**Kick-off memo: palletizing robot arm**

Our packing-line customers still stack cartons and sacks by hand at the end of the line. We will offer them a floor-mounted, four-axis palletizing robot arm, and plan to build 300 a year.

**What it must do**
- Carry 30 kg, gripper included, at 1840 mm from the base's turning axis to the tool's axis. Cartons measure up to 600 x 400 mm.
- Keep the load level everywhere. The control cabinet has four servo drives and no room for a fifth.
- At 1.4 m from the turning axis, take the tool flange from floor level up to 1.2 m.
- Swing through at least 280° at the base, at 100°/s or more.
- Turn the tool at least 300° each way, at 200°/s or more.

**What it must fit**
- Floor: four M16 anchors on a 320 mm square.
- Fixed base: at most 420 mm wide, and at most 350 mm behind the turning axis, mating plugs not counted.
- Tool: flange ISO 9409-1-80-6-M8. The gripper needs two 8 mm air lines at 6 bar, and 24 V at 2 A.
- Supply: 400 V three-phase, 6 kW.
- Mass: at most 250 kg, lifted into place by crane in one piece.

**Where it works**
- Indoors, two shifts a day, in cardboard dust. Grease must stay in and dust out.

**Safety and restart**
- ISO 10218-1 applies. Every axis must hold its load when power fails.
- Mechanical stops on the three main axes must catch a runaway at full load, speed and reach.
- After a power cut the robot must restart without homing.

The choice of processes and suppliers is open. Please come back with a layout, the load cases behind it, and a plain list of what still has to be tested.

---

**What the brief loads**

The hardest pose is full reach with 30 kg. Three cases follow from it: holding that load, swinging it at the base, and catching it when a drive fails.

**Reach, and a load that stays level**

1. **Two equal links of 775 mm.** The shoulder stands 210 mm forward of the turning axis and 456 mm high; the tool's axis lies 130 mm beyond the wrist pivot. With the elbow open to 151° the links span 2 x 775 x sin 75.5° = 1501 mm, so the reach is 210 + 1501 + 130 = 1841 mm. Links of 700 mm would give only 1695 mm.

2. **Two passive parallelograms keep the flange level.** A powered tilt axis would need a fifth drive. Instead, a rear rod holds a bell crank at the elbow parallel to the turret, and an upper rod holds the wrist parallel to the crank. Each rod is set to its link's length by right- and left-hand threads.
   - At the range limits the rear linkage stays 22° from its dead point, and the upper one 17.5°.
   - The upper rod's lever is then 204 x sin 17.5° = 61 mm. The payload's 30 x 9.81 x 0.13 = 38 N m puts about 620 N into it, little for a rod end rated 42.5 kN.

**Where the motors go**

3. **The elbow motor sits on the elbow.** A motor at the shoulder would need a drive crank, a push rod and their pivots. Motor and reducer at the elbow weigh 15.8 kg and cost the shoulder 15.8 x 9.81 x 0.775 = 120 N m, which it can bear.

4. **Each axis gets a servo motor and a cycloidal reducer with its own main bearings.** No second output bearing is needed. All motors run at 3000 rpm.

| Axis | Motor | Ratio | Speed | Drive torque allowed, rated / peak |
|---|---|---|---|---|
| J1 base | 3 kW | 147 | 122°/s | 980 / 2450 N m |
| J2 shoulder | 3 kW | 161 | 112°/s | 1225 / 3060 N m |
| J3 elbow | 2 kW | 121 | 148°/s | 412 / 1029 N m |
| J4 tool | 750 W | 80 | 225°/s | 150 / 412 N m |

   - **J1:** the payload's inertia is 30 x 1.84² = 102 kg m². Reaching full speed in 0.35 s takes 620 N m for it alone. The controller allows no faster ramp.
   - **J2:** the payload needs 30 x 9.81 x 1.501 = 442 N m. With the links I estimate 1000 N m. The motor gives 9.55 x 161 = 1540 N m before losses, so the reducer's 1225 N m governs.
   - **J3:** payload and an estimated 15 kg of wrist need 45 x 9.81 x 0.775 = 342 N m. That leaves 70 N m for the forearm's own weight, the thinnest margin here.
   - **J4:** a 30 kg carton of 600 x 400 mm has 1.3 kg m². Full speed in 0.2 s takes 26 N m.

**Turning with the cables inside**

5. **J1 is hollow.** Cables looped round the outside would sweep the pallet area. A 24-tooth pinion, 105 mm off the axis, drives a 96-tooth centre gear round a fixed tube. Eleven lines pass through an acetal liner of 52 mm bore. About 1.2 m of harness shares the 160° of twist, or 133° a metre.

6. **The harness is held at both ends of every moving loop.** Seven lines run in one sleeve, through the hollow upper arm to the forearm. Two go on to the wrist motor; the tool cable and both air tubes end at ports on the forearm.

**Light beyond the shoulder, stiff below it**

7. **Base, turret and bell crank are ductile iron; upper arm, forearm and wrist housing are A356 aluminium.** J2 has only about 200 N m to spare, so the long links must be light. The crank takes the stop loads on slender bosses, which calls for iron.

8. **The links are sand castings.** At 300 a year patterns pay, while die-casting tools would not. Weldments would need many plates and seams to make the same closed boxes.
   - Upper arm: a box 70 mm thick. Its near wall is 18 mm, because the twist from J1 has to pass between wide windows; the far wall is 10 mm.
   - Forearm: 190 mm deep at the root and 74 mm at the tip, with 7 mm walls.
   - The windows also carry the cores.

**When an axis runs away**

9. **Most stops have polyurethane buffers for slow overruns; at the three below, a cheap piece gives way in a crash.**
   - **J2 forward:** an aluminium crush cup, 28 mm outside and 22 mm inside. Its 236 mm² yields at about 50 kN. I estimate that it absorbs 430 J, against 370 J from the arm and gravity; a drive that keeps pushing is not counted. Over the 10 mm of crush its 3060 N m add 3060 x 10 / 147 = 208 J, and 578 J are too much for this cup. A crash on it also tilts the J1 bearings with 50 kN x 0.147 m = 7350 N m, of 4900 allowed; before release J1 needs bearings allowed at least that much, and a test must show that they still hold the arm. A cup that spares the present ones, under 4900 / 0.147 = 33 kN, would hardly brake, since drive and gravity alone press on it with (3060 + 1000) / 0.147 = 28 kN. Before release the cup must become longer at the same force, by a stroke still to be worked out that leaves the 75.5° of forward lean which full reach takes.
   - **Forearm rising:** a soft steel peg in the crank, estimated to bend at 9 kN before crank or bearings give. The driven elbow alone presses on it with 1029 / 0.128 = 8 kN; how far it then bends must be worked out before release.
   - **J1:** a 27 mm peg under the turret meets buffers on the base.

**How the pieces are made**

- Castings: 1.5° general draft and 3 mm of stock on most machined faces. Milling finishes the seats, bores and stop faces.
- Pinions and centre gear: 16MnCr5, turned, hobbed, case-hardened and ground. Their necks give the hob room to run out.
- Crank shaft, wrist pin and rod pins: 42CrMo4, turned from quenched and tempered bar.
- Covers, plates and brackets: laser-cut steel, bent where needed. Gaskets: NBR sheet.
- Bought: motors, reducers, bearings, seals, M20 rod ends, buffers, dowels, connectors and clips.

**Order of assembly**

1. Set the lined cable tube in the base.
2. Fit the J1 reducer and centre gear into the turret. Lower the turret by two M12 eye bolts, bolt it from below and close the floor.
3. Add the J2 reducer, the upper arm and the J2 motor.
4. Add the forearm with its reducer, the crank shaft, the J3 motor and the bell crank.
5. Build the wrist on the bench, pin it on, and choose a shim for its bearing preload.
6. Fit both rods and turn them until the flange is level.
7. Draw in the tested harness and close the rear plate. Fit the J1 motor, battery and stop peg, then grease and set the zeros.

For service, the battery board comes out on its own lid and the J1 peg comes out sideways. Each lead can be changed alone. Every axis has a grease inlet and outlet.

**Against the brief**

| Target | Verdict |
|---|---|
| Reach 1840 mm | Met: 1841 mm, at the elbow's limit |
| Payload 30 kg | To be tested; J2 is within rating by estimate, J3 is not shown until the forearm's own moment is summed |
| Level load | Met by geometry, once the rods are set |
| Floor to 1.2 m, at 1.4 m out | Met: below floor level to 1365 mm |
| Base 280°, 100°/s | Met: 320°, 122°/s |
| Tool 300° each way, 200°/s | Met: 360°, 225°/s |
| Base 420 mm wide, 350 mm behind | Met: 380 mm and 312 mm |
| Anchors, gripper supply | Met: four 18 mm holes on a 320 mm square; the gripper's air (two 8 mm tubes, unions for 10 bar) and 24 V (socket for 2 A) are taken from ports on the forearm |
| Tool flange ISO 9409-1-80-6-M8 | Met: M8 circle, 50 mm recess and 100 mm outside; a step as wide as the reducer's 124 mm pilot would shut out tools that centre on the outside |
| 250 kg | To be weighed: planned at 200 kg, while the pieces add up to about 227 kg |
| Lift in one piece | Met: two threads for M12 eye bolts, each good for 240 kg at 45°, with the arm folded |
| 400 V, 6 kW | Voltage met. Power to be tested: the motors total 8.75 kW, but should not all peak together; the cycle's draw must be worked out, and the ramps eased if it exceeds 6 kW |
| Dust and grease | To be tested; O-rings, lip seals and gaskets are fitted |
| Two shifts a day | Not shown: the life of reducers, bearings and cables has to be calculated for the real cycle |
| Hold without power | To be tested; every motor has a brake |
| Restart without homing | Met: one cell backs up all four encoders; at 0.4 mA the usual 2.4 Ah of an AA cell last 6000 h |
| Runaway stops, ISO 10218-1 | Missed: the crush cup is too weak for a driven runaway and overloads the J1 bearings, and the backward stop of J2 and both elbow stops have buffers only; before release these three need crush cups too, sized with the drive pushing and placed so that the elbow still opens to 151°. J1 and the forearm's rise are not proved at full speed and reach: the energy that their pegs absorb must be worked out, and is to be tested |
| 300 a year | The chosen processes suit six robots a week; the suppliers' capacity is not known and must be asked for |

The changes required before release are not yet in the model: it still has the short crush cup at the J2 forward stop, and only buffers at the J2 backward stop and both elbow stops, and its J1 bearings are allowed only 4900 N m.

**Trade-offs, and checks still open**

- The reducers' hole patterns must be checked against the supplier's drawings before patterns are ordered.
- The heavy places in turret and upper arm may shrink as they freeze. A first casting of each should be cut open or X-rayed.
- An emergency stop at full reach tilts the J1 bearings with an estimated 3700 N m, of 4900 allowed. Normal ramps stay under 2450 N m.

design.py (build123d, millimetres) builds the pieces and their assembly, and ends with product, the parts list, where each made piece names the folder of its shop programs. Its other words: bodies: what moves as one, the first standing still; joins: how the copies of a body hold; joints: a tree, each at 0 in the pose drawn; loops: pins that close a linkage; couples: gears, screws, belts and cables; cables: drawn only; order: each copy with the way it comes from, and how far; show: about six seconds of the product at work; stands: false if it is held, hung or bolted down; mounted: what a wall, door or bench holds; yearly: how many are made in a year; spec: the ratings, loads, sizes and flows of such a product; drives: what moves each axis; tools: tool points with their payload. Part 1 of 5:

FILE: design.py
"""Four-axis palletizing arm, 30 kg at 1840 mm. J1 is the z axis and the arm points to -x;"near" is -y, "far" is +y."""
import math
from collections import namedtuple
from functools import cache

from build123d import *


PITCH = {3: 0.5, 4: 0.7, 5: 0.8, 6: 1, 8: 1.25, 10: 1.5, 12: 1.75}
CLEAR = {3: 3.4, 4: 4.5, 5: 5.5, 6: 6.6, 8: 9, 10: 11, 12: 13.5}
HEAD = {3: 5.5, 4: 7, 5: 8.5, 6: 10, 8: 13, 10: 16, 12: 18}  # ISO 4762
KEY = {3: 2.5, 4: 3, 5: 4, 6: 5, 8: 6, 10: 8, 12: 10}
POINT, JIG_POINT, REAM_STOCK = 140, 118, 0.3  # the points of carbide and steel drills; what a reamer takes


def sin(angle):
    return math.sin(math.radians(angle))


def cos(angle):
    return math.cos(math.radians(angle))


def tan(angle):
    return math.tan(math.radians(angle))


def polar(r, angle, about=(0, 0)):
    return (about[0] + r * cos(angle), about[1] + r * sin(angle))


def ring(count, d, first=0, about=(0, 0)):
    return [polar(d / 2, first + 360 * k / count, about) for k in range(count)]


def grid(a, b, about=(0, 0)):
    return [(about[0] + i * a / 2, about[1] + j * b / 2) for i, j in ((1, 1), (-1, 1), (-1, -1), (1, -1))]


def moved(spots, by):
    return [(a + by[0], b + by[1]) for a, b in spots]


class Bolts(namedtuple("Bolts", "size length grip spots")):
    """A pattern of cap screws; grip is what they clamp."""

    @property
    def thread(self):
        return self.length - self.grip + 2 * PITCH[self.size]


# ---- Axes and links
SHOULDER = (-210, 456)  # J2, as x and z
UPPER_ARM, FOREARM, WRIST_REACH = 775, 775, 130
LEAN, DROOP = 6, 3
FRONT_ANGLE = 137.5
FRONT_EYE = polar(204, FRONT_ANGLE)  # the short side of the upper parallelogram; each rod is as long as its arm, so that the flange stays level
REAR_EYE = polar(240, 28)  # that of the rear one: alike on turret and crank, and so long that the rod clears the J2 reducer at the stop
REAR_ROD_Y, UPPER_ROD_Y = 58, 101.5
SWING, LEAN_RANGE, ELBOW_RANGE, RISE, TWIST = 160, (-40, 85), (31, 151), 25, 360  # the forearm rises so far over level
DRAFT, STOCK, LEAD = 1.5, 3, 0.8  # castings: draft and machining stock; lead-in of bores
PLAY, SLIDE, GRIP, BALL_GRIP = 0.03, 0.02, 0.04, 0.015  # on the diameter: pins and spigots; bearing rings that slide, pressed taper rings, pressed ball rings
PILOT_PLAY, PINION_PLAY = 0.02, 0.01  # of motors and reducers in their H7 pilots, and of a pinion on its shaft: it runs within 0.03 of the reducer's axis
SEAT_PLAY, DOWEL_GRIP = 0.1, 0.01  # a milled seat that centres no gear is so much larger, and leaves the placing to its dowels; these are m6
FIXTURE_HOLE, SPOT_DEPTH = 8, 3.5  # for the screws that hold a casting on the mill; depth of the cone for a lathe's tailstock

# ---- Servo motors; z runs from the flange's face along the shaft
Motor = namedtuple("Motor", "frame body cap cap_d flange notch pilot pilot_h shaft shaft_l key key_at plug_at bolts")
LARGE_MOTOR = Motor(130, 212, 46, 84, 13, 22, 110, 5, 22, 55, 28, 12, 128, Bolts(8, 25, 13, ring(4, 145, 45)))
ELBOW_MOTOR = LARGE_MOTOR._replace(body=168, plug_at=100, shaft_l=50)
WRIST_MOTOR = Motor(80, 131, 0, 0, 8, 14, 70, 3, 19, 35, 20, 6, 72, Bolts(6, 20, 8, ring(4, 90, 45)))
KEY_W, KEY_SUNK, KEY_ROOM = 6, 3.5, 2.8  # DIN 6885 key 6 x 6
SHAFT_TAP, SHAFT_TAP_L = 6, 20
Plug = namedtuple("Plug", "d h thread thread_l outlet")
POWER_PLUG, ENCODER_PLUG, WRIST_PLUG = Plug(28, 42, 23, 10, 22), Plug(20, 24, 16, 8, 16), Plug(18, 17, 12, 5, 16)
SOCKET_FOOT, SOCKET_H, CAP_NOSE, CAP_RIBS, WRIST_ENCODER_AT = 36, 7, (32, 58), 24, 117

# ---- Gears and reducers, in the frame of their motor
Gear = namedtuple("Gear", "module teeth shift z0 z1")
BACKLASH = 0.05  # of a module, off each gear
Pinion = namedtuple("Pinion", "motor gear sleeve sleeve_to neck screw")
J1_PINION = Pinion(LARGE_MOTOR, Gear(1.75, 24, 0, 45, 63), 50, 24, 36, 20)
J2_PINION = Pinion(LARGE_MOTOR, Gear(1, 15, 0.3, 93, 105), 35, 61, 12.6, 65)
J3_PINION = Pinion(ELBOW_MOTOR, Gear(1, 15, 0.3, 75, 86), 35, 54, 12.6, 50)
J4_PINION = Pinion(WRIST_MOTOR, Gear(1, 18, 0, 61, 71), 30, 41, 15, 50)
RELIEF_W, TOOTH_LEAD = 5, 1  # chip room at the end of a keyway; chamfer on the end of the teeth that goes into mesh first

# The reducers have the ratings and outer sizes of their class; their hole patterns are not those of one maker
Reducer = namedtuple("Reducer", "case flange carrier flange_d motor_side_d far_side_d carrier_d bore sun planet cranks crank_d pins case_bolts carrier_bolts case_dowels carrier_dowels")
Dowels = namedtuple("Dowels", "d length spots")  # one half is pressed into the casting; the last of a face is a diamond pin, which clocks the reducer about its pilot, or about a round ISO 8734 dowel
SMALL_DOWEL, LARGE_DOWEL = (6, 16), (10, 30)
DIAMOND_LAND, DIAMOND_UNDER, DIAMOND_FLANK, DIAMOND_SUNK = {6: 1, 10: 2}, 0.03, 30, 0.5  # its head: the two lands, how far they lie under size (e7), the flats' angle, and how far these reach into the casting


def between_cranks(d, *offsets):
    return [polar(d / 2, 60 + 120 * k + a) for k in range(3) for a in offsets]


J2_REDUCER = Reducer((26, 82), (36, 56), (26, 106), 221, 186, 186, 168, 40, J2_PINION.gear, Gear(1, 60, -0.3, 94, 104), 3, 16, 40,
                     Bolts(8, 35, 20, ring(16, 204, 11.25)), Bolts(12, 45, 28, between_cranks(124, -20, 0, 20)),
                     Dowels(*SMALL_DOWEL, ring(1, 204, 180)), Dowels(*LARGE_DOWEL, between_cranks(86, 0)[::2]))
J3_REDUCER = Reducer((22, 67), (39, 59), (22, 87), 159, 133, 133, 120, 38, J3_PINION.gear, Gear(1, 45, -0.3, 76, 85), 3, 12, 40,
                     Bolts(6, 35, 20, ring(16, 146, 11.25)), Bolts(10, 90, 70, between_cranks(92, -14, 14)),
                     Dowels(*SMALL_DOWEL, ring(1, 146)), Dowels(*LARGE_DOWEL, between_cranks(68, 0)[::2]))
J4_REDUCER = Reducer((30, 76), (47, 67), (14, 74), 145, 112, 124, 105, 33, J4_PINION.gear, Gear(1, 36, 0, 62, 71), 2, 12, 40,
                     Bolts(5, 30, 18, ring(12, 134, 15)), Bolts(6, 20, 7.5, ring(8, 86, 22.5)),
                     Dowels(*SMALL_DOWEL, ring(1, 134, 60)), Dowels(*SMALL_DOWEL, ring(1, 86)))
# J1 is hollow, and measured from the floor
CENTRE_SMALL, CENTRE_LARGE = Gear(1.75, 48, 0, 198, 210), Gear(1.75, 96, 0, 246, 262)
J1_REDUCER = Reducer((150, 196), (165, 185), (135, 196), 250, 210, 210, 176, 74, CENTRE_SMALL, Gear(1.75, 33, 0, 199, 209), 3, 14, 52,
                     Bolts(10, 40, 20, ring(14, 233, 0)), Bolts(12, 40, 22, between_cranks(140, -33, -11, 11, 33)),
                     Dowels(*SMALL_DOWEL, ring(1, 233, 90)), Dowels(*LARGE_DOWEL, ring(1, 104, 180)))
J1_OFFSET = CENTRE_LARGE.module * (CENTRE_LARGE.teeth + J1_PINION.gear.teeth) / 2
J1_MOTOR_Z, J2_MOTOR_Y, J3_MOTOR_Y, J4_MOTOR_Z = 308, -20, -25, -10
GEAR_GAP = 2  # between a reducer and the wall beside it
CORD, GROOVE_W, GROOVE_H = 2, 2.7, 1.6  # O-rings
J1_RING, J2_RING, J3_RING, J4_RING = 78, 152, 111, 64  # bores of the O-rings on the carriers' faces
J2_SCREW_RING, J3_SCREW_RING, DRAIN_RING = 14, 12, 10  # and of those round each screw that passes inside them, and round the drain of J1
J4_RECESS = (60, 3)  # in the carrier's face, where the grease comes in

# ---- Bearings and seals
Ring = namedtuple("Ring", "bore d w")
CENTRE_BEARING, CRANK_BEARING, WRIST_BEARING = Ring(70, 90, 10), Ring(40, 68, 19), Ring(25, 47, 15)
CRANK_CUP, WRIST_CUP = 14.5, 11.5  # widths of the taper bearings' outer rings
END_PLAY, FLOAT = 0.3, 0.1  # of the centre gear's bearings; of a flange or spigot that must not keep its neighbour off its seat
TUBE_SEAL, J1_SEAL, INPUT_SEAL, J4_SEAL = Ring(60, 80, 8), Ring(50, 72, 8), Ring(35, 52, 7), Ring(30, 42, 7)
CRANK_SEAL, WRIST_SEAL = Ring(45, 62, 8), Ring(30, 47, 7)
SEAL_LIP, SEAL_GRIP = 6, 0.25  # the hole behind a seal is so much wider than its shaft; its rim and its lip press by so much on the diameter
SEALING_RING, WASHER = Ring(6.2, 9.9, 1), Ring(6.4, 12, 1.6)  # DIN 7603 A 6 x 10 under the pinions' screws; ISO 7089 under those of the J4 carrier
CLAMP_RING = Ring(100, 148, 6)  # it spreads the load of the J2 carrier's screws over the aluminium
STUD_D, STUD_L, STUD_NUT_AF, STUD_NUT_H = 6, 15, 10, (5.2, 7)  # self-clinching stud, and its nut ISO 7040
CIRCLIP_D, CIRCLIP_T, CIRCLIP_GROOVE = 49.5, 1.75, 1.85  # DIN 472 for a bore of 47
GREASE_D, GREASE_PITCH, GREASE_THREAD, GREASE_WAY = 8, 1, 10, 5  # on each axis the grease goes in on one side of the reducer, and out on the other
MARK_W, MARK_H = 4, 3  # zero marks: a slot on each side of a joint; at zero a 4 mm key drops into both

# ---- Hard stops: polyurethane buffers between milled faces; in a runaway a peg or the crush cup gives, and is then renewed
Buffer = namedtuple("Buffer", "d h stud stud_l")
J1_BUFFER, J2_BUFFER, J3_BUFFER = Buffer(20, 15, 6, 10), Buffer(30, 10, 8, 12), Buffer(25, 10, 6, 8)
OVERRUN = 2  # the stops of J2 and J3 are met so many degrees past the ranges
CRUSH_CUP, CRUSH_BORE, CRUSH_FLOOR = Buffer(28, 24, 8, 12), 22, 4  # the forward stop of J2 bears 50 kN, and then folds: 430 J in 10 mm, over which rear rod and bell crank stay clear
BUFFER_Y, POST_Y, POST_CUTTER = 59, 75, 20  # the buffers' axes; the top of the posts that carry them, and the cutter that mills their flanks

# ---- Rubber-lined P-clips, each of the size of the leads that it grips
BASE_CLIP_D, CLIP_D, MOTOR_CLIP_D, SMALL_CLIP_D, WRIST_CLIP_D = 30, 22, 20, 15, 12  # all eleven; the seven in the sleeve; those of J1 and J2; of J3; of J4
CLIP_W, CLIP_T, CLIP_REACH = 15, 2, 12  # band, and from the bore to the screw

# ---- Base
FOOT, FOOT_H, FOOT_R, FOOT_PAD, FOOT_RELIEF = 380, 26, 14, 88, 6
BASE_PARTING, BASE_WALL, BASE_STOCK = 20, 8, 4
CONE_D, CONE_TOP_D, BASE_H, CONE_BLEND = 370, 276, 146, 20
BOX_END, BOX_W, BOX_LOW, BOX_H, BOX_SLOPE = 272, 248, 144, 202, (160, 210)
RIB_W, RIB_FROM, RIB_BUFFER = 36, 139, (150, 186)
RIB_FACE = RIB_W / 2 - (RIB_BUFFER[1] - J1_BUFFER.d / 2 - BOX_LOW) * tan(DRAFT)
ANCHORS, ANCHOR_D, ANCHOR_SEAT = grid(320, 320), 18, 34
DOWELS, DOWEL_D, JACKS, JACK = [(-165, -122), (-165, 122)], 12, grid(244, 330), 8  # dowels and levelling screws
BASE_OPENING, BASE_DECK = 280, J1_REDUCER.carrier[0] - J1_REDUCER.carrier_bolts.grip
GASKET_T, GASKET_GAP = 1.5, 1.25  # flat rubber, free and squeezed
FLOOR_D, FLOOR_T, FLOOR_Z = 316, 3, 12
FLOOR_BOLTS = Bolts(5, 12, FLOOR_T + GASKET_GAP, ring(12, 298, 15))
DRAIN_R, DRAIN_ANGLE, DRAIN_Z, DRAIN_PAD, DRAIN_RIB = 78, 120, 123, (154, 100, 136), 22  # under the J1 reducer; its pad on the cone has a radius, a foot and a top
J1_MARK = (122, 142)  # from and to, on the far side of base and skirt
HATCH, HATCH_R, HATCH_Z, HATCH_FRAME = (196, 132), 12, 108, 14
PANEL, PANEL_T = (232, 168), 6
PANEL_BOLTS = Bolts(5, 16, PANEL_T + GASKET_GAP, [*grid(214, 150), (0, 75), (0, -75), (107, 0), (-107, 0)])
SOCKETS, SOCKET_CUT, SOCKET_FLANGE, SOCKET_FLANGE_T = [(74, 0), (12, 0)], (35, 82), (43, 113), 5  # size 16 B housings
SOCKET_BODY, SOCKET_TOP, LEVER_W, LEVER_T, LEVER_PIVOT, LEVER_GRIP = 93, 29, 57, 2, (26, 14), (62, 26)  # each has two locking levers
SOCKET_BOLTS = Bolts(4, 12, SOCKET_FLANGE_T + GASKET_GAP, grid(32, 103))
UNIONS, UNION_D, PORT_DEPTH, EARTH = [(-74, -51), (-48, -51)], 14, 16, Bolts(5, 8, 2, [(-28, -52)])
AIR_TUBE, AIR_BORE, UNION_CORD, UNION_GROOVE = 8, 6, 1.5, 1.2
RELIEF_X, RELIEF_Y, RELIEF_OUT, RELIEF_BOLTS = (0, 86), (-64, -42), 108, Bolts(5, 8, 3, [(x, -50) for x, _ in SOCKETS])  # the strain relief inside the plate
BASE_CLIP = (63, 96)  # its clip's stud lies so far along the plate, and in from it
BOARD, BOARD_T, BOARD_AT, BOARD_BOLTS = (56, 76), 1.6, (-61, 15), Bolts(3, 6, 1.6, grid(46, 66))
LID, LID_T, LID_CUT, LID_R = (80, 106), 3, (60, 80), 4  # the board comes out on this lid
LID_BOLTS = Bolts(4, 10, LID_T + GASKET_GAP, grid(64, 94))
STANDOFF_L, STANDOFF_HOLE, BOARD_HOLE, SOCKET_DEPTH = 14, 4.2, 3.2, 20
BOARD_SOCKET, BOARD_SOCKET_H, EARTH_TAG_L = (0, -32), 7, 14
CELL_AT, CELL_PEGS, CELL_PEG_D = (8, 28), [(6, -2.75), (-6, -49.23)], 2.64  # AA holder Keystone 2460, from its plus pin
TUBE_D, TUBE_BORE, TUBE_TOP, TUBE_FLANGE_D, TUBE_FLANGE_T = 60, 55, 293, 86, 6
LINER_BORE, LINER_GRIP, LINER_Z, LINER_COLLAR = 52, 0.1, (106, 296), 59  # the harness rubs on plastic only, and a power plug passes
CENTRE_BORE, CENTRE_NECK, CENTRE_Z, CENTRE_HOLES, CENTRE_HOLE_D = 63, 77, (185, 276), ring(8, 120, 22.5), 25

# ---- Turret
DRUM_D, DRUM_Z, SKIRT_D = 272, (155, 229), 254
PEDESTAL_D, PEDESTAL_TOP, TURRET_WALL = 200, 289, 10
NECK, PEDESTAL_FOOT, NECK_BLEND = (-146, -62, 306), 13, 11  # from x, to x and top; radii from the drum into the pedestal, and from both into the web
PAD_W, PAD_Y, PAD_UNDER, PAD_FACE_TO = 132, (-171, 60), 225, -38
GEAR_ROOM_Z = (213, 233, 279)
CABLE_WAY, CABLE_GROOVE_D, CABLE_GROOVE_Z, CABLE_SEAL_T, CABLE_GRIP, CABLE_SLIT = 70, 75, (301, 306), 6, 0.5, 0.2
HARNESS = [*zip((10, 6, 10, 6), (polar(18, a) for a in range(90, 300, 60))), (9, (0, 0)), *zip((6, 7, 6, 6, AIR_TUBE, AIR_TUBE), ring(6, 21))]  # each cable's size and place in that seal
DRUM_HOLES, BEARING_BOSS_D = [ring(28, 233)[k] for k in (5, 9, 17, 25)], 120  # between the reducer's screws
DISH_D, DISH_RIM, DISH_Y, DISH_FLOOR = 262, 10, (-42, 62), -12
DISH_PAD_D, DISH_RIB, DISH_BOSS_D, DISH_GREASE = 172, 10, 16, polar(78, 90, SHOULDER)
GUARD_D, ROD_RELIEF, ROD_RELIEF_Y, J2_MARK = 224, 90, 42, (108, 134)
J2_POST, J2_POST_W, J2_POST_UNDER, J2_STOPS_AT = (84, 172), 36, 42, (156, 147)  # behind the dish: from and to, width, underside at its tip; the levers of buffer and crush cup. Its tip covers a corner of the plate's window
LIFT, LIFT_SEAT = Bolts(12, 21, 0, [(SHOULDER[0], -2), (-36, 8)]), 32  # threads for two eye bolts DIN 580, on top of dish and plate
LIFT_Z, LIFT_BOSS = (584, 588), (28, 44, 28)  # their seats; the swelling on the plate's far face has a depth, a width and a height
WEB_Y, WEB_WALL, PLATE_Y, LUG_R = (-32, 40), 12, (-8, 14), 24
LUG = (SHOULDER[0] + REAR_EYE[0], SHOULDER[1] + REAR_EYE[1])
WEB = [(-194, 262, 20), (-140, 235, -7), (-123, 230, 10), (-56, 252, 10), (-56, 298, 10), (-70, 340, -32), (*SHOULDER, 127)]  # its foot sweeps over the pedestal into the motor pad
WEB_POCKET = [(-262, 278, 10), (-192, 278, 10), (-192, 330, 10), (-308, 352, 10)]
PLATE = [(-150, 290, 10), (-40, 303, 10), (-38, 324, -10), (-26, 358, -23), (-14, 418, 28), (*LUG, LUG_R), (-200, 574, 11)]
PLATE_WINDOW = [(-54, 426, 29), (-54, 512, 33)]
PEG_X, PEG_D, PEG_SEAT, PEG_FLANGE, PEG_FLAT = -153, 27, 239, (62, 12), 15
PEG_SPIGOT, PEG_DEPTH, PEG_BOLTS = 7, 10, Bolts(8, 25, PEG_FLANGE[1], [polar(23, a) for a in (90, 145, 215, 270)])  # the peg drops out of its seat before it meets the base
PAD_GREASE, PEDESTAL_GREASE = (0, 264), (0, 272)  # the nipple of J1, and the vent that sets its level
BRACKET_BOLTS = Bolts(6, 16, 3, [(-10, 304), (30, 304)])
BRACKET_X, BRACKET_T, BRACKET_Z, BRACKET_OUT, BRACKET_CLIP = (-22, 42), 3, (297, 352), 36, (23, 83)
MOTOR_CLIP = Bolts(6, 10, CLIP_T, [(-6, 420)])  # on the plate, behind the J1 motor

# ---- Upper arm; z runs along it from J2
ARM_Y, ARM_WALL, ARM_EDGE, HUB_R, HEAD_R = (78, 148), 10, 11, 112, 76
ARM_MID = sum(ARM_Y) / 2
ARM_NEAR_WALL = 18  # thicker, since the twist that J1 brings has to pass between its wide windows
ARM = [(0, 0, HUB_R), (499, 130, -400), (-2901, 290, 3000), (0, UPPER_ARM, HEAD_R), (-1762, 460, -1700)]
ARM_WINDOWS = [(16, 248, 80, 68), (20, 396, 74, 68), (18, 544, 68, 68)]  # x, z, width, height
ARM_FAR_WINDOWS = [(18, 294, 46, 60), (18, 394, 46, 68), (13, 544, 46, 72)]  # narrow, so that the box stays stiff in twist
WINDOW_R, WINDOW_FLARE = 20, 3
LOWER_LUG, UPPER_LUG = (134, 182, 44), (100, 156, 42)  # from radius, to radius, top face
LUG_ANGLE, LUG_RIM, LUG_POCKET = 21, 12, 8
LUG_FLANK, FLANK_Y = 19, POST_Y + 2  # the flank that meets a buffer is milled back to this angle, and so deep
HUB_POCKET_D, HEAD_BOSS_D, HEAD_BOSS_Y, PINION_ROOM = 166, 134, 58, (20, 8)
COVER_D, COVER_T, COVER_BOLTS = 196, 2, Bolts(5, 12, 2, ring(6, 182, 0))
ARM_CLIPS, ARM_CLIP_TURNS = Bolts(6, 10, CLIP_T, [(32, 150), (-6, 668)]), (0, -40)  # the upper one points toward the forearm
ARM_HOLES = [(-62, 92), (62, 92), (45, 703), (-45, 703)]
J2_POST_ANGLE = 90 + LEAN_RANGE[0] - OVERRUN - LUG_FLANK  # the lower lug meets the buffer on the turret's post, the crush cup on the hub's tail its other flank
TAIL_OFF = J2_BUFFER.h + J2_POST_W + CRUSH_CUP.h  # the face that carries the cup lies so far off its spoke
TAIL, TAIL_Y = [(170, -3, 6), (123, -3, 6), (89, -46, 8), (170, -46, 8)], (44, 80, 124)  # along and across that face; its tip, its foot and the back of its web
TAIL_WEB = [(0, TAIL_OFF, 100), (76, -28, 15), (144, -28, 15), (164, -1, 17)]  # it leads the cup's force into the hub
TAIL_BLEND, TAIL_CORNER = 8, 5  # round the tail's foot as cast, and where its face is milled
EAR, EAR_Y = [(103, -3, 6), (60, -3, 6), (52, -40, 6), (99, -28, 6)], (46, 125)  # on the head; it stops the elbow's opening
EAR_FLAT, EAR_FLAT_Y = 103, 86  # on its tip, where the upper rod passes when the forearm hangs
ROD_FLAT, ROD_FLAT_Y = 61.5, 72  # on the head's boss, where the rear rod passes when the arm leans back
ARM_OUTLETS = ((0, J2_REDUCER.carrier_d / 4, 97, HUB_R), (UPPER_ARM, J3_REDUCER.carrier_d / 3, 98, HEAD_R))  # for the grease of J2 and J3: z, from x, y, to x

# ---- Forearm; it runs along -x from J3
FORE_W, FORE_WALL, FORE_EDGE, ROOT_R, TIP_R = 70, 7, 4, 95, 37
FORE = [(0, 0, ROOT_R), (-FOREARM, 0, TIP_R)]
ROOT_Y, ROOT_RAMP, RECESS_D, FLANGE_ROOM_D = -45, (-140, -84), 172, 162
FORE_ROOM = (-100, -726)
FORE_WINDOWS = [(-172, -326, 35, 28), (-453, -554, 27, 23)]  # from x, to x, half heights there
FORE_HOLES, FORE_HOLE = [(-244, 47), (-244, -47), (-502, 37), (-502, -37), (-626, 0), (-676, 0)], 8
TOOL_SOCKET, TOOL_SOCKET_D, AIR_PORTS = (-410, 0), 20, [(-369, 15), (-369, -15)]
INLET, OUTLET, GROMMET_D = (-369, 0), (-594, 0), 32  # the inlet lies out of the sweep of upper arm, crank and rod
INLET_POST, INLET_CLIP_Y = (22, 18, 94), 84  # the elbow's loop is clamped to a post beside it: width, depth and top
OUTLET_CLIP, OUTLET_BOSS = (-650, -18), (24, 94)  # and the wrist's loop to a boss: diameter and top
ROOT_CLIP, SIDE_CLIP = Bolts(6, 10, CLIP_T, [(-80, 24)]), (-280, 58)  # for the leads of J3, on the top face (along it, and y) and on the far one
J3_POST, J3_POST_ANGLE, J3_POST_FOOT, J3_POST_RIB = (86, 143), 24, 40, 16  # a wedge on the far face, with a rib inside; its flanks are milled down to its foot
J3_BUFFERS_AT = (128, 97, 128)  # the levers of its buffers: for the upper lug, for the ear, and for the crank's peg
CLOSED = 180 + ELBOW_RANGE[0] - OVERRUN - LUG_FLANK  # where the face of the first lies
OPEN = CLOSED - J3_POST_ANGLE  # and those of the other two
J3_GREASE, J3_MARK = 22.5, (87, 98)

# ---- Levelling rods
ROD_D, ROD_BORE, ROD_L, ROD_THREAD, ROD_PITCH, ROD_THREAD_L = 25, 13, 675, 20, 1.5, 50
EYE_D, EYE_W, EYE_BORE, BALL_D, BALL_W, EYE_L, EYE_TAP, EYE_NECK, EYE_AF, NUT_H = 46, 18, 20, 35, 25, 77, 33, 27.5, 30, 10  # ISO 12240-4 K
SPACER_D, SPACER_L, PIN_HEAD, PIN_SEAT, PIN_TAP, PIN_TAP_L = 30, 11, (26, 3), 24, 8, 28
PIN_SOCKET, PIN_RELIEF = (8, 6), 8  # a key holds the pin by it; its thread starts so deep, so that the screw can stretch
EYE_STAND = BALL_W / 2 + SPACER_L  # from a rod's axis to the boss that carries it
LUG_BOLT, REAR_BOLT, FRONT_BOLT, HORN_BOLT = (Bolts(PIN_TAP, n, g, [at]) for n, g, at in ((30, 8, LUG), (100, 78, REAR_EYE), (45, 22, FRONT_EYE), (30, 6, FRONT_EYE)))
LUG_RECESS, HORN_RECESS, CRANK_RECESS = 22, 32, 15
HORN_WASHER = Ring(CLEAR[PIN_TAP], 30, 12)  # the pin passes right through the horn into this cupped washer, which spreads the screw's load over the aluminium

# ---- Bell crank and its shaft
CRANK_Y, CRANK_WEB, CRANK_HUB_R, CRANK_BOSS_R = (154, 180), 8, 50, 24
CRANK_MID, CRANK_HUB_Y = sum(CRANK_Y) / 2, (145, 222)
CRANK = [(0, 0, CRANK_HUB_R - 2), (*REAR_EYE, CRANK_BOSS_R - 3), (FRONT_EYE[0], FRONT_EYE[1] - 5, CRANK_BOSS_R - 7)]
CRANK_POCKET = [(-44, 50, 8), (52, 40, 8), (144, 94, 8), (-102, 122, 8)]
CRANK_HOLES = [(x, z) for x in (-28, 14, 56) for z in (62, 90)]
RISE_PEG_D, RISE_PEG_HEAD, RISE_PEG_Y, RISE_SEAT = 24, (30, 26), (46, 184), 34  # it stops the forearm's rise, and bends at 9 kN, before crank, pins or bearings give
RISE_ANGLE = OPEN - RISE - OVERRUN  # its head touches this spoke
RISE_BOLT = Bolts(8, 30, 12, [polar(RISE_PEG_HEAD[0] / 2, RISE_ANGLE - 90, polar(J3_BUFFERS_AT[2], RISE_ANGLE))])
REAR_BOSS_TAPER = 3  # so that it clears the upper arm while the crush cup folds
CRANK_RIB_R, CRANK_RIB_Y = 14, 206  # from the hub to that peg and to the rear boss
STUB_Y, STUB_FLANGE, STUB_BEARINGS, STUB_END = 116, 16, 156, 232
STUB_SPACER, LOCK_NUT, LOCK_PITCH = 26, Ring(40, 58, 11), 1.5
CAP_D, CAP_T, CAGE_ROOM, CAP_BOLTS = 94, 6, 65, Bolts(5, 16, 6, ring(4, 82, 45))

# ---- Wrist, about its pivot
WRIST_W, WRIST_H, WRIST_NOSE, WRIST_CORNER, WRIST_EDGE = 144, 70, -204, 26, 5
FORK_W, FORK_END, FORK_CORNER = 76, -53, 11
TUB, TUB_R, TUB_FLOOR, TUB_DRAINS = (-196, -61, -64, 54), 18, 1, grid(110, 80, (-WRIST_REACH, -4))
HORN_Y, HORN_R, HORN_FOOT = (56, 83), 27, (-172, 0, 10)
HORN_HOLES = [(-156, 56), (-104, 56), (-130, 92)]
HORN_DRAFT, HORN_CLIP = 1, Bolts(6, 10, CLIP_T, [(-108, 14)])
WRIST_CLIP_TURN, WRIST_LOOP_SAG = 35, 43  # both clips of the wrist's loop point down into it, so that it hangs under the pivot and bends evenly as the forearm sinks
WRIST_PIN_Y, WRIST_PIN_FLANGE, WRIST_BEARING_Y = (-58, 76), (56, 6), 11
SHIM_T = 0.5  # under the pin's flange; picked from 0.2 to 0.8 to preload the wrist's bearings
WRIST_PIN_BOLTS = Bolts(5, 16, WRIST_PIN_FLANGE[1] + SHIM_T, ring(4, 44, 45))
FLANGE_FACE, FLANGE_STEP, FLANGE_FLOOR, FLANGE_STEP_D = 96, 85, 79, 100  # from the motor's face
TOOL_BOLTS, TOOL_PILOT, TOOL_DOWEL = Bolts(8, 8, 0, ring(6, 80, 30)), (50, 6), (polar(40, 0), 8, 9)  # ISO 9409-1-80-6-M8
WRIST_GREASE, WRIST_GREASE_Y, WRIST_GREASE_SEAT, FLANGE_GREASE_L = (-WRIST_REACH, -19), (27, 70), 18, 16  # in from the far side of the housing, out through the rim of the flange


# ---- Shapes that many pieces use
def on_x(spots, x, out):
    """Places on a face across x, with their z out of the metal; on_y and on_z likewise."""
    return [Location(Plane((x, a, b), x_dir=(0, 1, 0), z_dir=(out, 0, 0))) for a, b in spots]


def on_y(spots, y, out):
    return [Location(Plane((a, y, b), x_dir=(1, 0, 0), z_dir=(0, out, 0))) for a, b in spots]


def on_z(spots, z, out):
    return [Location(Plane((a, b, z), x_dir=(1, 0, 0), z_dir=(0, 0, out))) for a, b in spots]


CENTRE, FLIP = [(0, 0)], Rot(180, 0, 0)


def side(y):
    """The plane at y on which side views are drawn; it looks to -y."""
    return Plane.XZ.offset(-y)


def spoke(angle, about=(0, 0)):
    """A frame in the side view, whose x runs out from a joint at an angle."""
    return Pos(about[0], 0, about[1]) * Rot(0, -angle, 0)


def turned(profile, corner=0):
    """A solid of revolution about z, from (r, z) points; corner rounds those that lie off the axis."""
    with BuildPart() as part:
        with BuildSketch(Plane.XZ) as section:
            with BuildLine():
                Polyline(*profile, close=True)
            make_face()
            if corner:
                fillet([v for v in section.vertices() if v.X > 0], corner)
        revolve(axis=Axis.Z)
    return part.part


@cache
def bore(d, depth, lead=0, over=0):
    """A flat-bottomed bore down from z = 0, with a lead-in; over also clears what stands above."""
    r = d / 2
    mouth = [(r + lead, over)] * bool(over) + [(r + lead, 0)] * bool(lead or not over) + [(r, -lead)] * bool(lead)
    return turned([(0, over), *mouth, (r, -depth), (0, -depth)])


def tap_drill(size, pitch):
    return round(size - pitch + 0.01, 1)


def drill_depth(thread, pitch):
    return thread + 2 * pitch


@cache
def tapped(size, thread, point=POINT, pitch=0):
    """A blind tapped hole down from z = 0, with its drill's point; the pitch is coarse unless it is given."""
    core, depth = tap_drill(size, pitch or PITCH[size]) / 2, drill_depth(thread, pitch or PITCH[size])
    return turned([(0, 0), (size / 2, 0), (size / 2, -thread), (core, -thread), (core, -depth), (0, -depth - core / tan(point / 2))])


@cache
def drilled(d, depth, point=POINT):
    return turned([(0, 0), (d / 2, 0), (d / 2, -depth), (0, -depth - d / 2 / tan(point / 2))])


@cache
def reamed(d, depth):
    """A blind reamed hole; its drill goes a little further."""
    return bore(d, depth) + drilled(d - REAM_STOCK, depth + 1)


def dowel_hole(dowels):
    return reamed(dowels.d, dowels.length / 2)


def stud_hole(buffer):
    return tapped(buffer.stud, buffer.stud_l + 2 * PITCH[buffer.stud], JIG_POINT)


@cache
def grease_port(length):
    """A drilled way with the thread for a nipple or a plug."""
    return drilled(GREASE_D - GREASE_PITCH, length, JIG_POINT) + bore(GREASE_D, GREASE_THREAD, over=1)


def slot(stroke, width, depth, corner=0):
    """What an end mill takes between two places on its floor, which lie along their x; corner is that of a bull-nosed one."""
    a, b = stroke
    with BuildPart() as part:
        with BuildSketch(Plane(a)):
            SlotCenterPoint(((a.inverse() * b).position.X / 2, 0), (0, 0), width)
        extrude(amount=depth)
        if corner:
            fillet(part.faces().sort_by(Axis(Plane(a).origin, Plane(a).z_dir))[0].edges(), corner)
    return part.part


def cut(tool, places):
    """Takes a tool's shape out of the piece being built, at each place."""
    with Locations(*places):
        add(tool, mode=Mode.SUBTRACT)


def put(shape, places):
    with Locations(*places):
        add(shape)


def belt(wheels, grow=0):
    """The face inside a belt that runs anticlockwise round wheels (x, y, r); a negative r makes a hollow curve."""
    wheels = [(x, y, r + grow) for x, y, r in wheels]
    after = wheels[1:] + wheels[:1]
    ways = [math.degrees(math.atan2(b[1] - a[1], b[0] - a[0]) + math.asin((a[2] - b[2]) / math.dist(a[:2], b[:2]))) - 90 for a, b in zip(wheels, after)]
    edges = []
    for k, (a, b) in enumerate(zip(wheels, after)):
        start, end = ways[k - 1], ways[k]
        sweep = (end - start) % 360 if a[2] > 0 else -((start - end) % 360)
        edges.append(Edge.make_three_point_arc(*(polar(a[2], start + sweep * t, a) for t in (0, 0.5, 1))))
        edges.append(Edge.make_line(polar(a[2], end, a), polar(b[2], end, b)))
    return Face(Wire(edges))


def box_wheels(x0, x1, y0, y1, r):
    return [(x0 + r, y0 + r, r), (x1 - r, y0 + r, r), (x1 - r, y1 - r, r), (x0 + r, y1 - r, r)]


def stack(wheels, plane, levels):
    """A solid through an outline at each (height over the plane, growth); wheels may also be a function of the growth."""
    outline = wheels if callable(wheels) else lambda grow: belt(wheels, grow)
    return Solid.make_loft([(plane.offset(h) * outline(grow)).outer_wire() for h, grow in levels], ruled=True)


def slab(wheels, plane, low, high, edge=0, draft=DRAFT, grow=0):
    """A cast slab from low to high over the parting plane, drafted away from it, with its end faces' edges rounded."""
    levels = sorted({low, high, *[0] * (low < 0 < high)})
    with BuildPart() as part:
        add(stack(wheels, plane, [(h, grow - abs(h) * tan(draft)) for h in levels]))
        if edge:
            ends = part.faces().filter_by(plane).sort_by(Axis(plane.origin, plane.z_dir))
            fillet([e for face, h in ((ends[0], low), (ends[-1], high)) if h for e in face.edges()], edge)
    return part.part


@cache
def boss(d, high, edge=2, draft=DRAFT):
    """A round cast boss, d across at its foot on z = 0."""
    with BuildPart() as part:
        Cone(d / 2, d / 2 - high * tan(draft), high, align=(Align.CENTER, Align.CENTER, Align.MIN))
        fillet(part.edges().sort_by(Axis.Z)[-1], edge)
    return part.part


def hollow(d, deep, edge=3):
    """A round cast recess, d across at its mouth on z = 0."""
    return Rot(180, 0, 0) * Pos(0, 0, -1) * boss(d, deep + 1, edge, 2)


def window(wheels, y, out, wall, seat=0):
    """A cored opening through a wall whose face is at y, with a flared mouth; seat is the length of its core print."""
    levels = [(-wall - 2, 0), (-WINDOW_FLARE, 0), (0, WINDOW_FLARE * 0.8), (seat or 1, WINDOW_FLARE * 0.8 - (seat or 1) * tan(4))]
    return stack(wheels, side(y), [(-out * h, grow) for h, grow in levels])


def spur(gear, over=0):
    """An involute spur gear, 20 degrees, with a tooth on +x; over lengthens the teeth."""
    m, n = gear.module, gear.teeth
    pitch = m * n / 2
    base, tip, root = pitch * cos(20), pitch + m * (1 + gear.shift) + over, pitch - m * (1.25 - gear.shift)
    roll = lambda r: math.degrees(math.tan(a := math.acos(min(base / r, 1))) - a)
    half = lambda r: math.degrees(m * (math.pi / 2 + 2 * gear.shift * tan(20) - BACKLASH) / 2 / pitch) + roll(pitch) - roll(r)
    low = root + 0.15 * m
    flank = [(r, half(r)) for r in (low + (tip - low) * k / 4 for k in range(5))]
    foot = min(flank[0][1] + math.degrees(0.15 * m / root), 170 / n)
    edges = []
    for a in (360 * k / n for k in range(n)):
        edges.append(Edge.make_line(polar(root, a - foot), polar(low, a - flank[0][1])))
        edges.append(Edge.make_spline([polar(r, a - h) for r, h in flank]))
        edges.append(Edge.make_three_point_arc(*(polar(tip, a + t * flank[-1][1]) for t in (-1, 0, 1))))
        edges.append(Edge.make_spline([polar(r, a + h) for r, h in reversed(flank)]))
        edges.append(Edge.make_line(polar(low, a + flank[0][1]), polar(root, a + foot)))
        edges.append(Edge.make_three_point_arc(polar(root, a + foot), polar(root, a + 180 / n), polar(root, a + 360 / n - foot)))
    return Solid.extrude(Pos(0, 0, gear.z0) * Face(Wire(edges)), (0, 0, gear.z1 - gear.z0))


def tip_d(gear):
    return gear.module * (gear.teeth + 2 + 2 * gear.shift)


def motor_seat(motor, seal):
    """The pilot, the seal's seat and the hole behind it, down from the motor's face: (diameter, depth) of each."""
    return [(motor.pilot, motor.pilot_h + 1), (seal.d, motor.pilot_h + 2 + seal.w), (seal.bore + SEAL_LIP, 34)]


def cut_motor_seat(motor, seal, place):
    (pilot, top), (seat, floor), (hole, depth) = motor_seat(motor, seal)
    cut(bore(pilot, top, LEAD), [place])
    cut(bore(seat, floor - top, LEAD), [place * Pos(0, 0, -top)])
    cut(bore(hole, depth), [place])


def cut_pin_seat(bolt, y, out, recess, d=EYE_BORE, depth=PIN_SEAT):
    """The seat of a pin in a boss whose face is at y, and the hole for its screw from behind."""
    cut(bore(d, depth, LEAD), on_y(bolt.spots, y, out))
    cut(bore(CLEAR[bolt.size], depth + bolt.grip), on_y(bolt.spots, y, out))
    cut(bore(recess, 30), on_y(bolt.spots, y - out * (depth + bolt.grip), out))


def clip_loop(d):
    """The middle of a P-clip's loop, as x and z from its screw's hole."""
    return -d / 2 - CLIP_REACH, d / 2 + CLIP_T


# ---- Base
DRAIN = polar(DRAIN_R, DRAIN_ANGLE)
DRAIN_FACE = DRAIN_PAD[0] - (DRAIN_Z - DRAIN_PAD[1]) * tan(DRAFT)
DRAIN_PORT, DRAIN_L = Rot(0, 0, DRAIN_ANGLE) * on_x([(0, DRAIN_Z)], DRAIN_FACE, 1)[0], DRAIN_FACE - DRAIN_R + 1
BASE_MARK, SKIRT_MARK = ([Rot(0, 0, 90) * at for at in on_z([(r, 0) for r in J1_MARK], z - out * MARK_H, out)] for z, out in ((BASE_H, 1), (DRUM_Z[0], -1)))


def box_profile(wall, end, top=BOX_H):
    """The rear box, wall inside its outer faces, as far as end."""
    with BuildPart() as box:
        with BuildSketch(side(0)) as outline:
            low, run = BASE_PARTING + wall, wall * 0.4
            Polygon((0, low), (end, low), (end, top - wall), (BOX_SLOPE[1] + run, top - wall), (BOX_SLOPE[0] + run, BOX_LOW - wall), (0, BOX_LOW - wall), align=None)
            fillet([v for v in outline.vertices() if 0 < v.X < end], 8)
        extrude(amount=BOX_W, both=True)
        with BuildSketch(Plane.YZ):
            half, lean = BOX_W / 2 - wall, BOX_H * tan(DRAFT)
            Polygon((-half, BASE_PARTING), (half, BASE_PARTING), (half - lean, BASE_PARTING + BOX_H), (lean - half, BASE_PARTING + BOX_H), align=None)
        extrude(amount=end, mode=Mode.INTERSECT)
        fillet([e for e in box.edges() if abs(e.center().Y) > half - lean and 1 < e.center().X < end - 1 and e.center().Z > BASE_H - 2 * wall - 1], 4)
    return box.part


@cache
def base_body():
    parting = Plane.XY.offset(BASE_PARTING)
    with BuildPart() as base:
        add(slab(box_wheels(-FOOT / 2, FOOT / 2, -FOOT / 2, FOOT / 2, FOOT_R), parting, FOOT_RELIEF - BASE_PARTING, FOOT_H - BASE_PARTING))
        fillet(base.faces().sort_by(Axis.Z)[-1].edges(), 3)
        inner, outer = FOOT / 2 - FOOT_PAD, FOOT / 2 - 1
        pad = slab([(outer - FOOT_R, outer - FOOT_R, FOOT_R), (inner + 8, outer - 8, 8), (inner + 8, 146, 8), (146, inner + 8, 8), (outer - 8, inner + 8, 8)],
                   Plane.XY.offset(FOOT_RELIEF), -FOOT_RELIEF - BASE_STOCK, 0)
        put(pad, [Rot(0, 0, a) for a in range(0, 360, 90)])
        with BuildSketch(Plane.XZ) as cone:
            Polygon((0, FOOT_H), (CONE_D / 2, FOOT_H), (CONE_TOP_D / 2, BASE_H), (0, BASE_H), align=None)
            fillet([v for v in cone.vertices() if v.X > 0 and v.Y > FOOT_H], 5)
        revolve(axis=Axis.Z)
        fillet(base.edges().filter_by(GeomType.CIRCLE).sort_by(SortBy.RADIUS)[-1], 2.5)
        add(box_profile(0, BOX_END + STOCK))
        with BuildPart(mode=Mode.PRIVATE) as blend:  # the cone flows into the sides of the box
            with Locations((0, 0, FOOT_H)):
                Cone(CONE_D / 2, CONE_TOP_D / 2, BASE_H - FOOT_H, align=(Align.CENTER, Align.CENTER, Align.MIN))
            add(box_profile(0, BOX_END + STOCK))
            split(bisect_by=Plane.XY.offset(FOOT_H))
            split(bisect_by=Plane.XY.offset(BOX_LOW - 4), keep=Keep.BOTTOM)
            fillet(blend.edges().filter_by(GeomType.HYPERBOLA), CONE_BLEND)
        add(blend.part)
        add(slab(box_wheels(RIB_FROM, BOX_SLOPE[1] + 16, -RIB_W / 2, RIB_W / 2, 6), Plane.XY.offset(BOX_LOW - 1), 0, BOX_H - BOX_LOW - 1, 3))  # J1 stop
        r, low, high = DRAIN_PAD
        put(slab(box_wheels(r - 24, r, -DRAIN_RIB / 2, DRAIN_RIB / 2, 4), Plane.XY.offset(low), 0, high - low, 3), [Rot(0, 0, DRAIN_ANGLE)])
        cut(hollow(J1_REDUCER.carrier_d - 2 * STOCK, BASE_H - J1_REDUCER.carrier[0] - STOCK), on_z(CENTRE, BASE_H, 1))
    return base.part


@cache
def base_room(seat=1):
    """What the core leaves free; seat is the length of its print under the foot."""
    r, top, deck = CONE_D / 2 - BASE_WALL, BOX_LOW - BASE_WALL + 1, BASE_DECK - STOCK
    ledge, slope = FOOT_H - 4, (CONE_D - CONE_TOP_D) / 2 / (BASE_H - FOOT_H)
    with BuildPart() as room:
        add(turned([(0, deck), (J1_REDUCER.carrier_d / 2 - 2, deck), (J1_REDUCER.carrier_d / 2 + 12, top), (r - (top - FOOT_H) * slope, top), (r, ledge), (0, ledge)], 4))
        with BuildPart(mode=Mode.PRIVATE) as box:
            add(box_profile(BASE_WALL, BOX_END - HATCH_FRAME))
            Cylinder(J1_REDUCER.carrier_d / 2 + 22, 2 * BOX_H, mode=Mode.SUBTRACT)
        add(box.part)
        cut(slab(box_wheels(DRAIN_R, r, -DRAIN_RIB / 2, DRAIN_RIB / 2, 4), Plane.XY.offset(BASE_H), deck + 2 - BASE_H, 0, 3), [Rot(0, 0, DRAIN_ANGLE)])
        put(boss(BASE_OPENING, FOOT_H - FOOT_RELIEF + seat, 0.5, 3), on_z(CENTRE, FOOT_H, -1))
        with BuildSketch(Plane.YZ.offset(BOX_END - HATCH_FRAME - 1)):
            with Locations((0, HATCH_Z)):
                RectangleRounded(*HATCH, HATCH_R)
        extrude(amount=HATCH_FRAME + STOCK + 2)
    return room.part

def make_base():
    seat, bolts = J1_REDUCER.carrier[0], J1_REDUCER.carrier_bolts
    with BuildPart() as base:
        add(base_body())
        add(base_room(), mode=Mode.SUBTRACT)
        split(bisect_by=Plane.XY)
        split(bisect_by=Plane.YZ.offset(BOX_END), keep=Keep.BOTTOM)
        cut(bore(FLOOR_D + 2, FLOOR_Z), on_z(CENTRE, 0, -1))
        cut(bore(FLOOR_BOLTS.size, FOOT_H), on_z(FLOOR_BOLTS.spots, 0, -1))
        cut(bore(ANCHOR_D, FOOT_H), on_z(ANCHORS, 0, -1))
        cut(bore(ANCHOR_SEAT, 2), on_z(ANCHORS, FOOT_H, 1))
        cut(bore(DOWEL_D, FOOT_H), on_z(DOWELS, 0, -1))
        cut(bore(JACK, FOOT_H), on_z(JACKS, 0, -1))
        cut(bore(J1_REDUCER.carrier_d + SEAT_PLAY, BASE_H - seat, LEAD), on_z(CENTRE, BASE_H, 1))
        cut(bore(TUBE_FLANGE_D, TUBE_FLANGE_T, LEAD), on_z(CENTRE, seat, 1))
        cut(bore(TUBE_BORE + 2, seat), on_z(CENTRE, seat, 1))
        cut(bore(CLEAR[bolts.size], bolts.grip), on_z(bolts.spots, seat, 1))
        cut(bore(HEAD[bolts.size] + 4, 2 * STOCK), on_z(bolts.spots, BASE_DECK, 1))
        cut(tapped(PANEL_BOLTS.size, PANEL_BOLTS.thread), on_x(moved(PANEL_BOLTS.spots, (0, HATCH_Z)), BOX_END, 1))
        cut(bore(J1_BUFFER.stud, RIB_W), on_y([RIB_BUFFER], RIB_W / 2, 1))
        cut(dowel_hole(J1_REDUCER.carrier_dowels), on_z(J1_REDUCER.carrier_dowels.spots, seat, 1))
        cut(bore(DRAIN_RING + 2 * CORD, GROOVE_H), on_z([DRAIN], seat, 1))
        cut(drilled(GREASE_WAY, seat - DRAIN_Z), on_z([DRAIN], seat, 1))
        cut(grease_port(DRAIN_L), [DRAIN_PORT])
        add(slot(BASE_MARK, MARK_W, 2 * MARK_H), mode=Mode.SUBTRACT)
    return base.part


# ---- Turret
J2_SEAT, J2_FLOOR = J2_MOTOR_Y + J2_REDUCER.flange[0], J2_MOTOR_Y + J2_REDUCER.case[0] - GEAR_GAP
LUG_FACE = REAR_ROD_Y - EYE_STAND
TUBE_SEAL_Z, BEARING_FLOOR = CENTRE_Z[1] + 3, CENTRE_Z[1] + END_PLAY
PAD_TOP = J1_MOTOR_Z + STOCK - PAD_Y[0] * tan(1)
DISH_MARK = [spoke(90, SHOULDER) * at for at in on_y([(r, 0) for r in J2_MARK], ROD_RELIEF_Y - MARK_H, 1)]
LIFT_POINTS = [Pos(*at, z) for at, z in zip(LIFT.spots, LIFT_Z)]
J2_POST_AT = spoke(J2_POST_ANGLE, SHOULDER)
J2_FLANKS = ((-J2_BUFFER.h, 1), (-J2_BUFFER.h - J2_POST_W, -1))  # how far each lies off the post's spoke, and the way that it looks
J2_FLANK_FOOT = BUFFER_Y - J2_BUFFER.d / 2 - 3
J2_BUFFER_PLACE = J2_POST_AT * on_z([(J2_STOPS_AT[0], BUFFER_Y)], *J2_FLANKS[0])[0]
PEG_HOLES = on_z(moved(PEG_BOLTS.spots, (PEG_X, 0)), PEG_SEAT, -1)
PEG_SEAT_CUTS = [[at * Rot(0, 0, -90) for at in on_z([(PEG_X + PEG_FLAT + 0.5 - k * POST_CUTTER, y) for y in (-PEG_FLANGE[0] / 2 - 10, PEG_FLANGE[0] / 2 + 10)], PEG_SEAT, -1)] for k in (0.5, 1.25, 2)]
J2_FLANK_CUTS = [[J2_POST_AT * at for at in on_y([(x, off + out * POST_CUTTER / 2) for x in (lever - J2_BUFFER.d / 2, J2_POST[1] + POST_CUTTER)], J2_FLANK_FOOT, 1)]
                 for lever, (off, out) in zip(J2_STOPS_AT, J2_FLANKS)]


def j2_post_outline(grow=0):
    return box_wheels(J2_POST[0] - grow, J2_POST[1] + grow, J2_FLANKS[1][0] - STOCK - grow, J2_FLANKS[0][0] + STOCK + grow, 5)


@cache
def j2_post():
    """It stands out over the plate's window, which a core keeps open under it."""
    with BuildPart() as post:
        add(slab(j2_post_outline(), side(PLATE_Y[1]), PLATE_Y[1] - POST_Y, 0, 3, 1))
        root, tip = Vector(DISH_D / 2 - DISH_RIM, PLATE_Y[1]), Vector(J2_POST[1], J2_POST_UNDER)
        split(bisect_by=Plane(root, z_dir=(tip - root).rotate(Axis.Z, 90)))
    return post.part


def turret_drum():
    """The drum, the pedestal on it, and the neck in which the web flows into both."""
    drum, pedestal, low, (front, back, top) = DRUM_D / 2, PEDESTAL_D / 2, DRUM_Z[0] - STOCK, NECK
    with BuildPart() as part:
        with BuildSketch(Plane.XZ) as section:
            Polygon((0, low), (2 * drum - pedestal, low), (2 * drum - pedestal, DRUM_Z[1] - 3), (pedestal, DRUM_Z[1] + 3), (pedestal, PEDESTAL_TOP), (0, PEDESTAL_TOP + 8), align=None)
            foot, edge = section.vertices().filter_by(lambda v: v.X == pedestal).sort_by(Axis.Y)
            fillet(edge, 4)
            fillet(foot, PEDESTAL_FOOT)
        revolve(axis=Axis.Z)
        with Locations((front, WEB_Y[0], DRUM_Z[0])):
            Box(back - front, WEB_Y[1] - WEB_Y[0], top - DRUM_Z[0], align=Align.MIN)
        fillet([e for e in part.edges() if min(abs(e.center().Y - y) for y in WEB_Y) < 0.01 and front + 1 < e.center().X < back - 1 and e.center().Z < top - 1], NECK_BLEND)
        Cylinder(drum, 2 * PAD_TOP, mode=Mode.INTERSECT)
        fillet([e for e in part.edges() if abs(math.hypot((e @ 0.5).X, (e @ 0.5).Y) - drum) < 0.01 and DRUM_Z[1] - 1 < (e @ 0.5).Z < top - 1], 3)
    return part.part


@cache
def turret_body():
    pedestal, dish = PEDESTAL_D / 2, DISH_D / 2 - DISH_RIM
    with BuildPart() as turret:
        add(turret_drum())
        add(slab(box_wheels(-PAD_W / 2 - 2, PAD_W / 2 + 2, PAD_UNDER, PAD_TOP, 5.5), side(0), -PAD_Y[1], -PAD_Y[0], 2, 1))
        fillet([e for e in turret.edges().filter_by(GeomType.LINE) if abs(math.hypot(e.center().X, e.center().Y) - pedestal) < 1 and e.center().Y < -1], 4)
        with BuildPart(mode=Mode.PRIVATE) as plate:
            add(slab(PLATE, side(0), -PLATE_Y[1], -PLATE_Y[0], 3))
            add(slab(PLATE_WINDOW, side(0), -PLATE_Y[1] - 1, 1 - PLATE_Y[0], draft=-3), mode=Mode.SUBTRACT)
            put(boss(2 * LUG_R - 6, LUG_FACE + STOCK - PLATE_Y[1]), on_y([LUG], PLATE_Y[1], 1))
            (x, _), (y, w, h) = LIFT.spots[1], LIFT_BOSS
            add(slab(box_wheels(x - w / 2, x + w / 2, LIFT_Z[1] - h, LIFT_Z[1] + STOCK, 8), side(0), -y, -PLATE_Y[0] - 1, 3))
        add(plate.part)
        add(slab(WEB, side(0), -WEB_Y[1], -WEB_Y[0], 3))
        add(slab(box_wheels(PEG_X - PEG_FLANGE[0] / 2 - 1, PEG_X + PEG_FLAT, PEG_SEAT - STOCK, PEG_SEAT + 20, 4), side(0), -PEG_FLANGE[0] / 2, PEG_FLANGE[0] / 2, 2))
        put(boss(DISH_D, -DISH_Y[0], 3), on_y([SHOULDER], 0, -1))
        put(boss(DISH_D, DISH_Y[1], 3, 1), on_y([SHOULDER], 0, 1))
        put(j2_post(), [J2_POST_AT])
        floor = DISH_Y[0] - DISH_FLOOR - 1
        with BuildPart(mode=Mode.PRIVATE) as rib:
            with BuildSketch(Plane.YZ):
                Trapezoid(DISH_RIB + 2, -floor - 6, 87, align=(Align.CENTER, Align.MIN))
            extrude(amount=dish + 2)
            split(bisect_by=Plane((DISH_PAD_D / 2, 0, 4), z_dir=(-sin(36), 0, cos(36))), keep=Keep.BOTTOM)
        with BuildPart(mode=Mode.PRIVATE) as relief:  # the dish, less its motor pad, ribs and bosses
            add(hollow(2 * dish, DISH_FLOOR - DISH_Y[0]))
            cut(boss(DISH_PAD_D - 2, DISH_FLOOR - J2_MOTOR_Y + STOCK + 1), [Pos(0, 0, floor)])
            cut(rib.part, [Rot(0, 0, a) * Pos(0, 0, floor) for a in range(0, 360, 90)])
            cut(boss(DISH_BOSS_D + 2, -floor - 2), on_z(ring(2, 2 * dish - 10, 90), floor, 1))
        cut(relief.part, on_y([SHOULDER], DISH_Y[0], -1))
        cut(hollow(GUARD_D - 2 * STOCK + 1, POST_Y - J2_SEAT - STOCK), on_y([SHOULDER], POST_Y, 1))
        cut(hollow(J2_REDUCER.motor_side_d - 2 * STOCK, J2_SEAT - J2_FLOOR), on_y([SHOULDER], J2_SEAT + STOCK, 1))
    return turret.part


@cache
def turret_room(seat=1):
    """The gear room of J1, open below and at the cable tube."""
    low, step, floor, roof = DRUM_Z[0] - STOCK - 1, *GEAR_ROOM_Z
    skirt, pilot, room, hub = SKIRT_D / 2, J1_REDUCER.far_side_d / 2 - STOCK, PEDESTAL_D / 2 - TURRET_WALL, CENTRE_BEARING.d / 2 + 10
    flange, bearing, tube = J1_REDUCER.flange[1] - STOCK, CENTRE_Z[1] - CENTRE_BEARING.w - STOCK + 1, TUBE_D / 2 + 3
    with BuildPart() as core:
        with BuildSketch(Plane.XZ) as section:
            top = PAD_TOP + 4 + seat
            Polygon((0, low), (skirt, low), (skirt, flange), (pilot, flange), (pilot, step - STOCK), (room, step - STOCK), (room, roof), (hub + 4, roof),
                    (hub, bearing), (tube, bearing), (tube, top), (0, top + 2), align=None)
            fillet([v for v in section.vertices() if v.X > 0 and low < v.Y < top], 3)
        revolve(axis=Axis.Z)
        with BuildPart(mode=Mode.PRIVATE) as nook:  # for the pinion
            with Locations((0, -J1_OFFSET, (floor + roof) / 2 + 0.5)):
                Box(80, 84, roof - floor + 1)
            fillet(nook.edges(), 8)
        add(nook.part)
    return core.part


@cache
def turret_pocket():
    """The pocket between the two cheeks of the web under the shoulder, with its core print."""
    with BuildPart() as core:
        add(slab(WEB_POCKET, side(0), WEB_WALL - WEB_Y[1], -WEB_Y[0] - WEB_WALL, 4))
        cut(bore(DISH_D + 2, 200), on_y([SHOULDER], 100, 1))
    return core.part
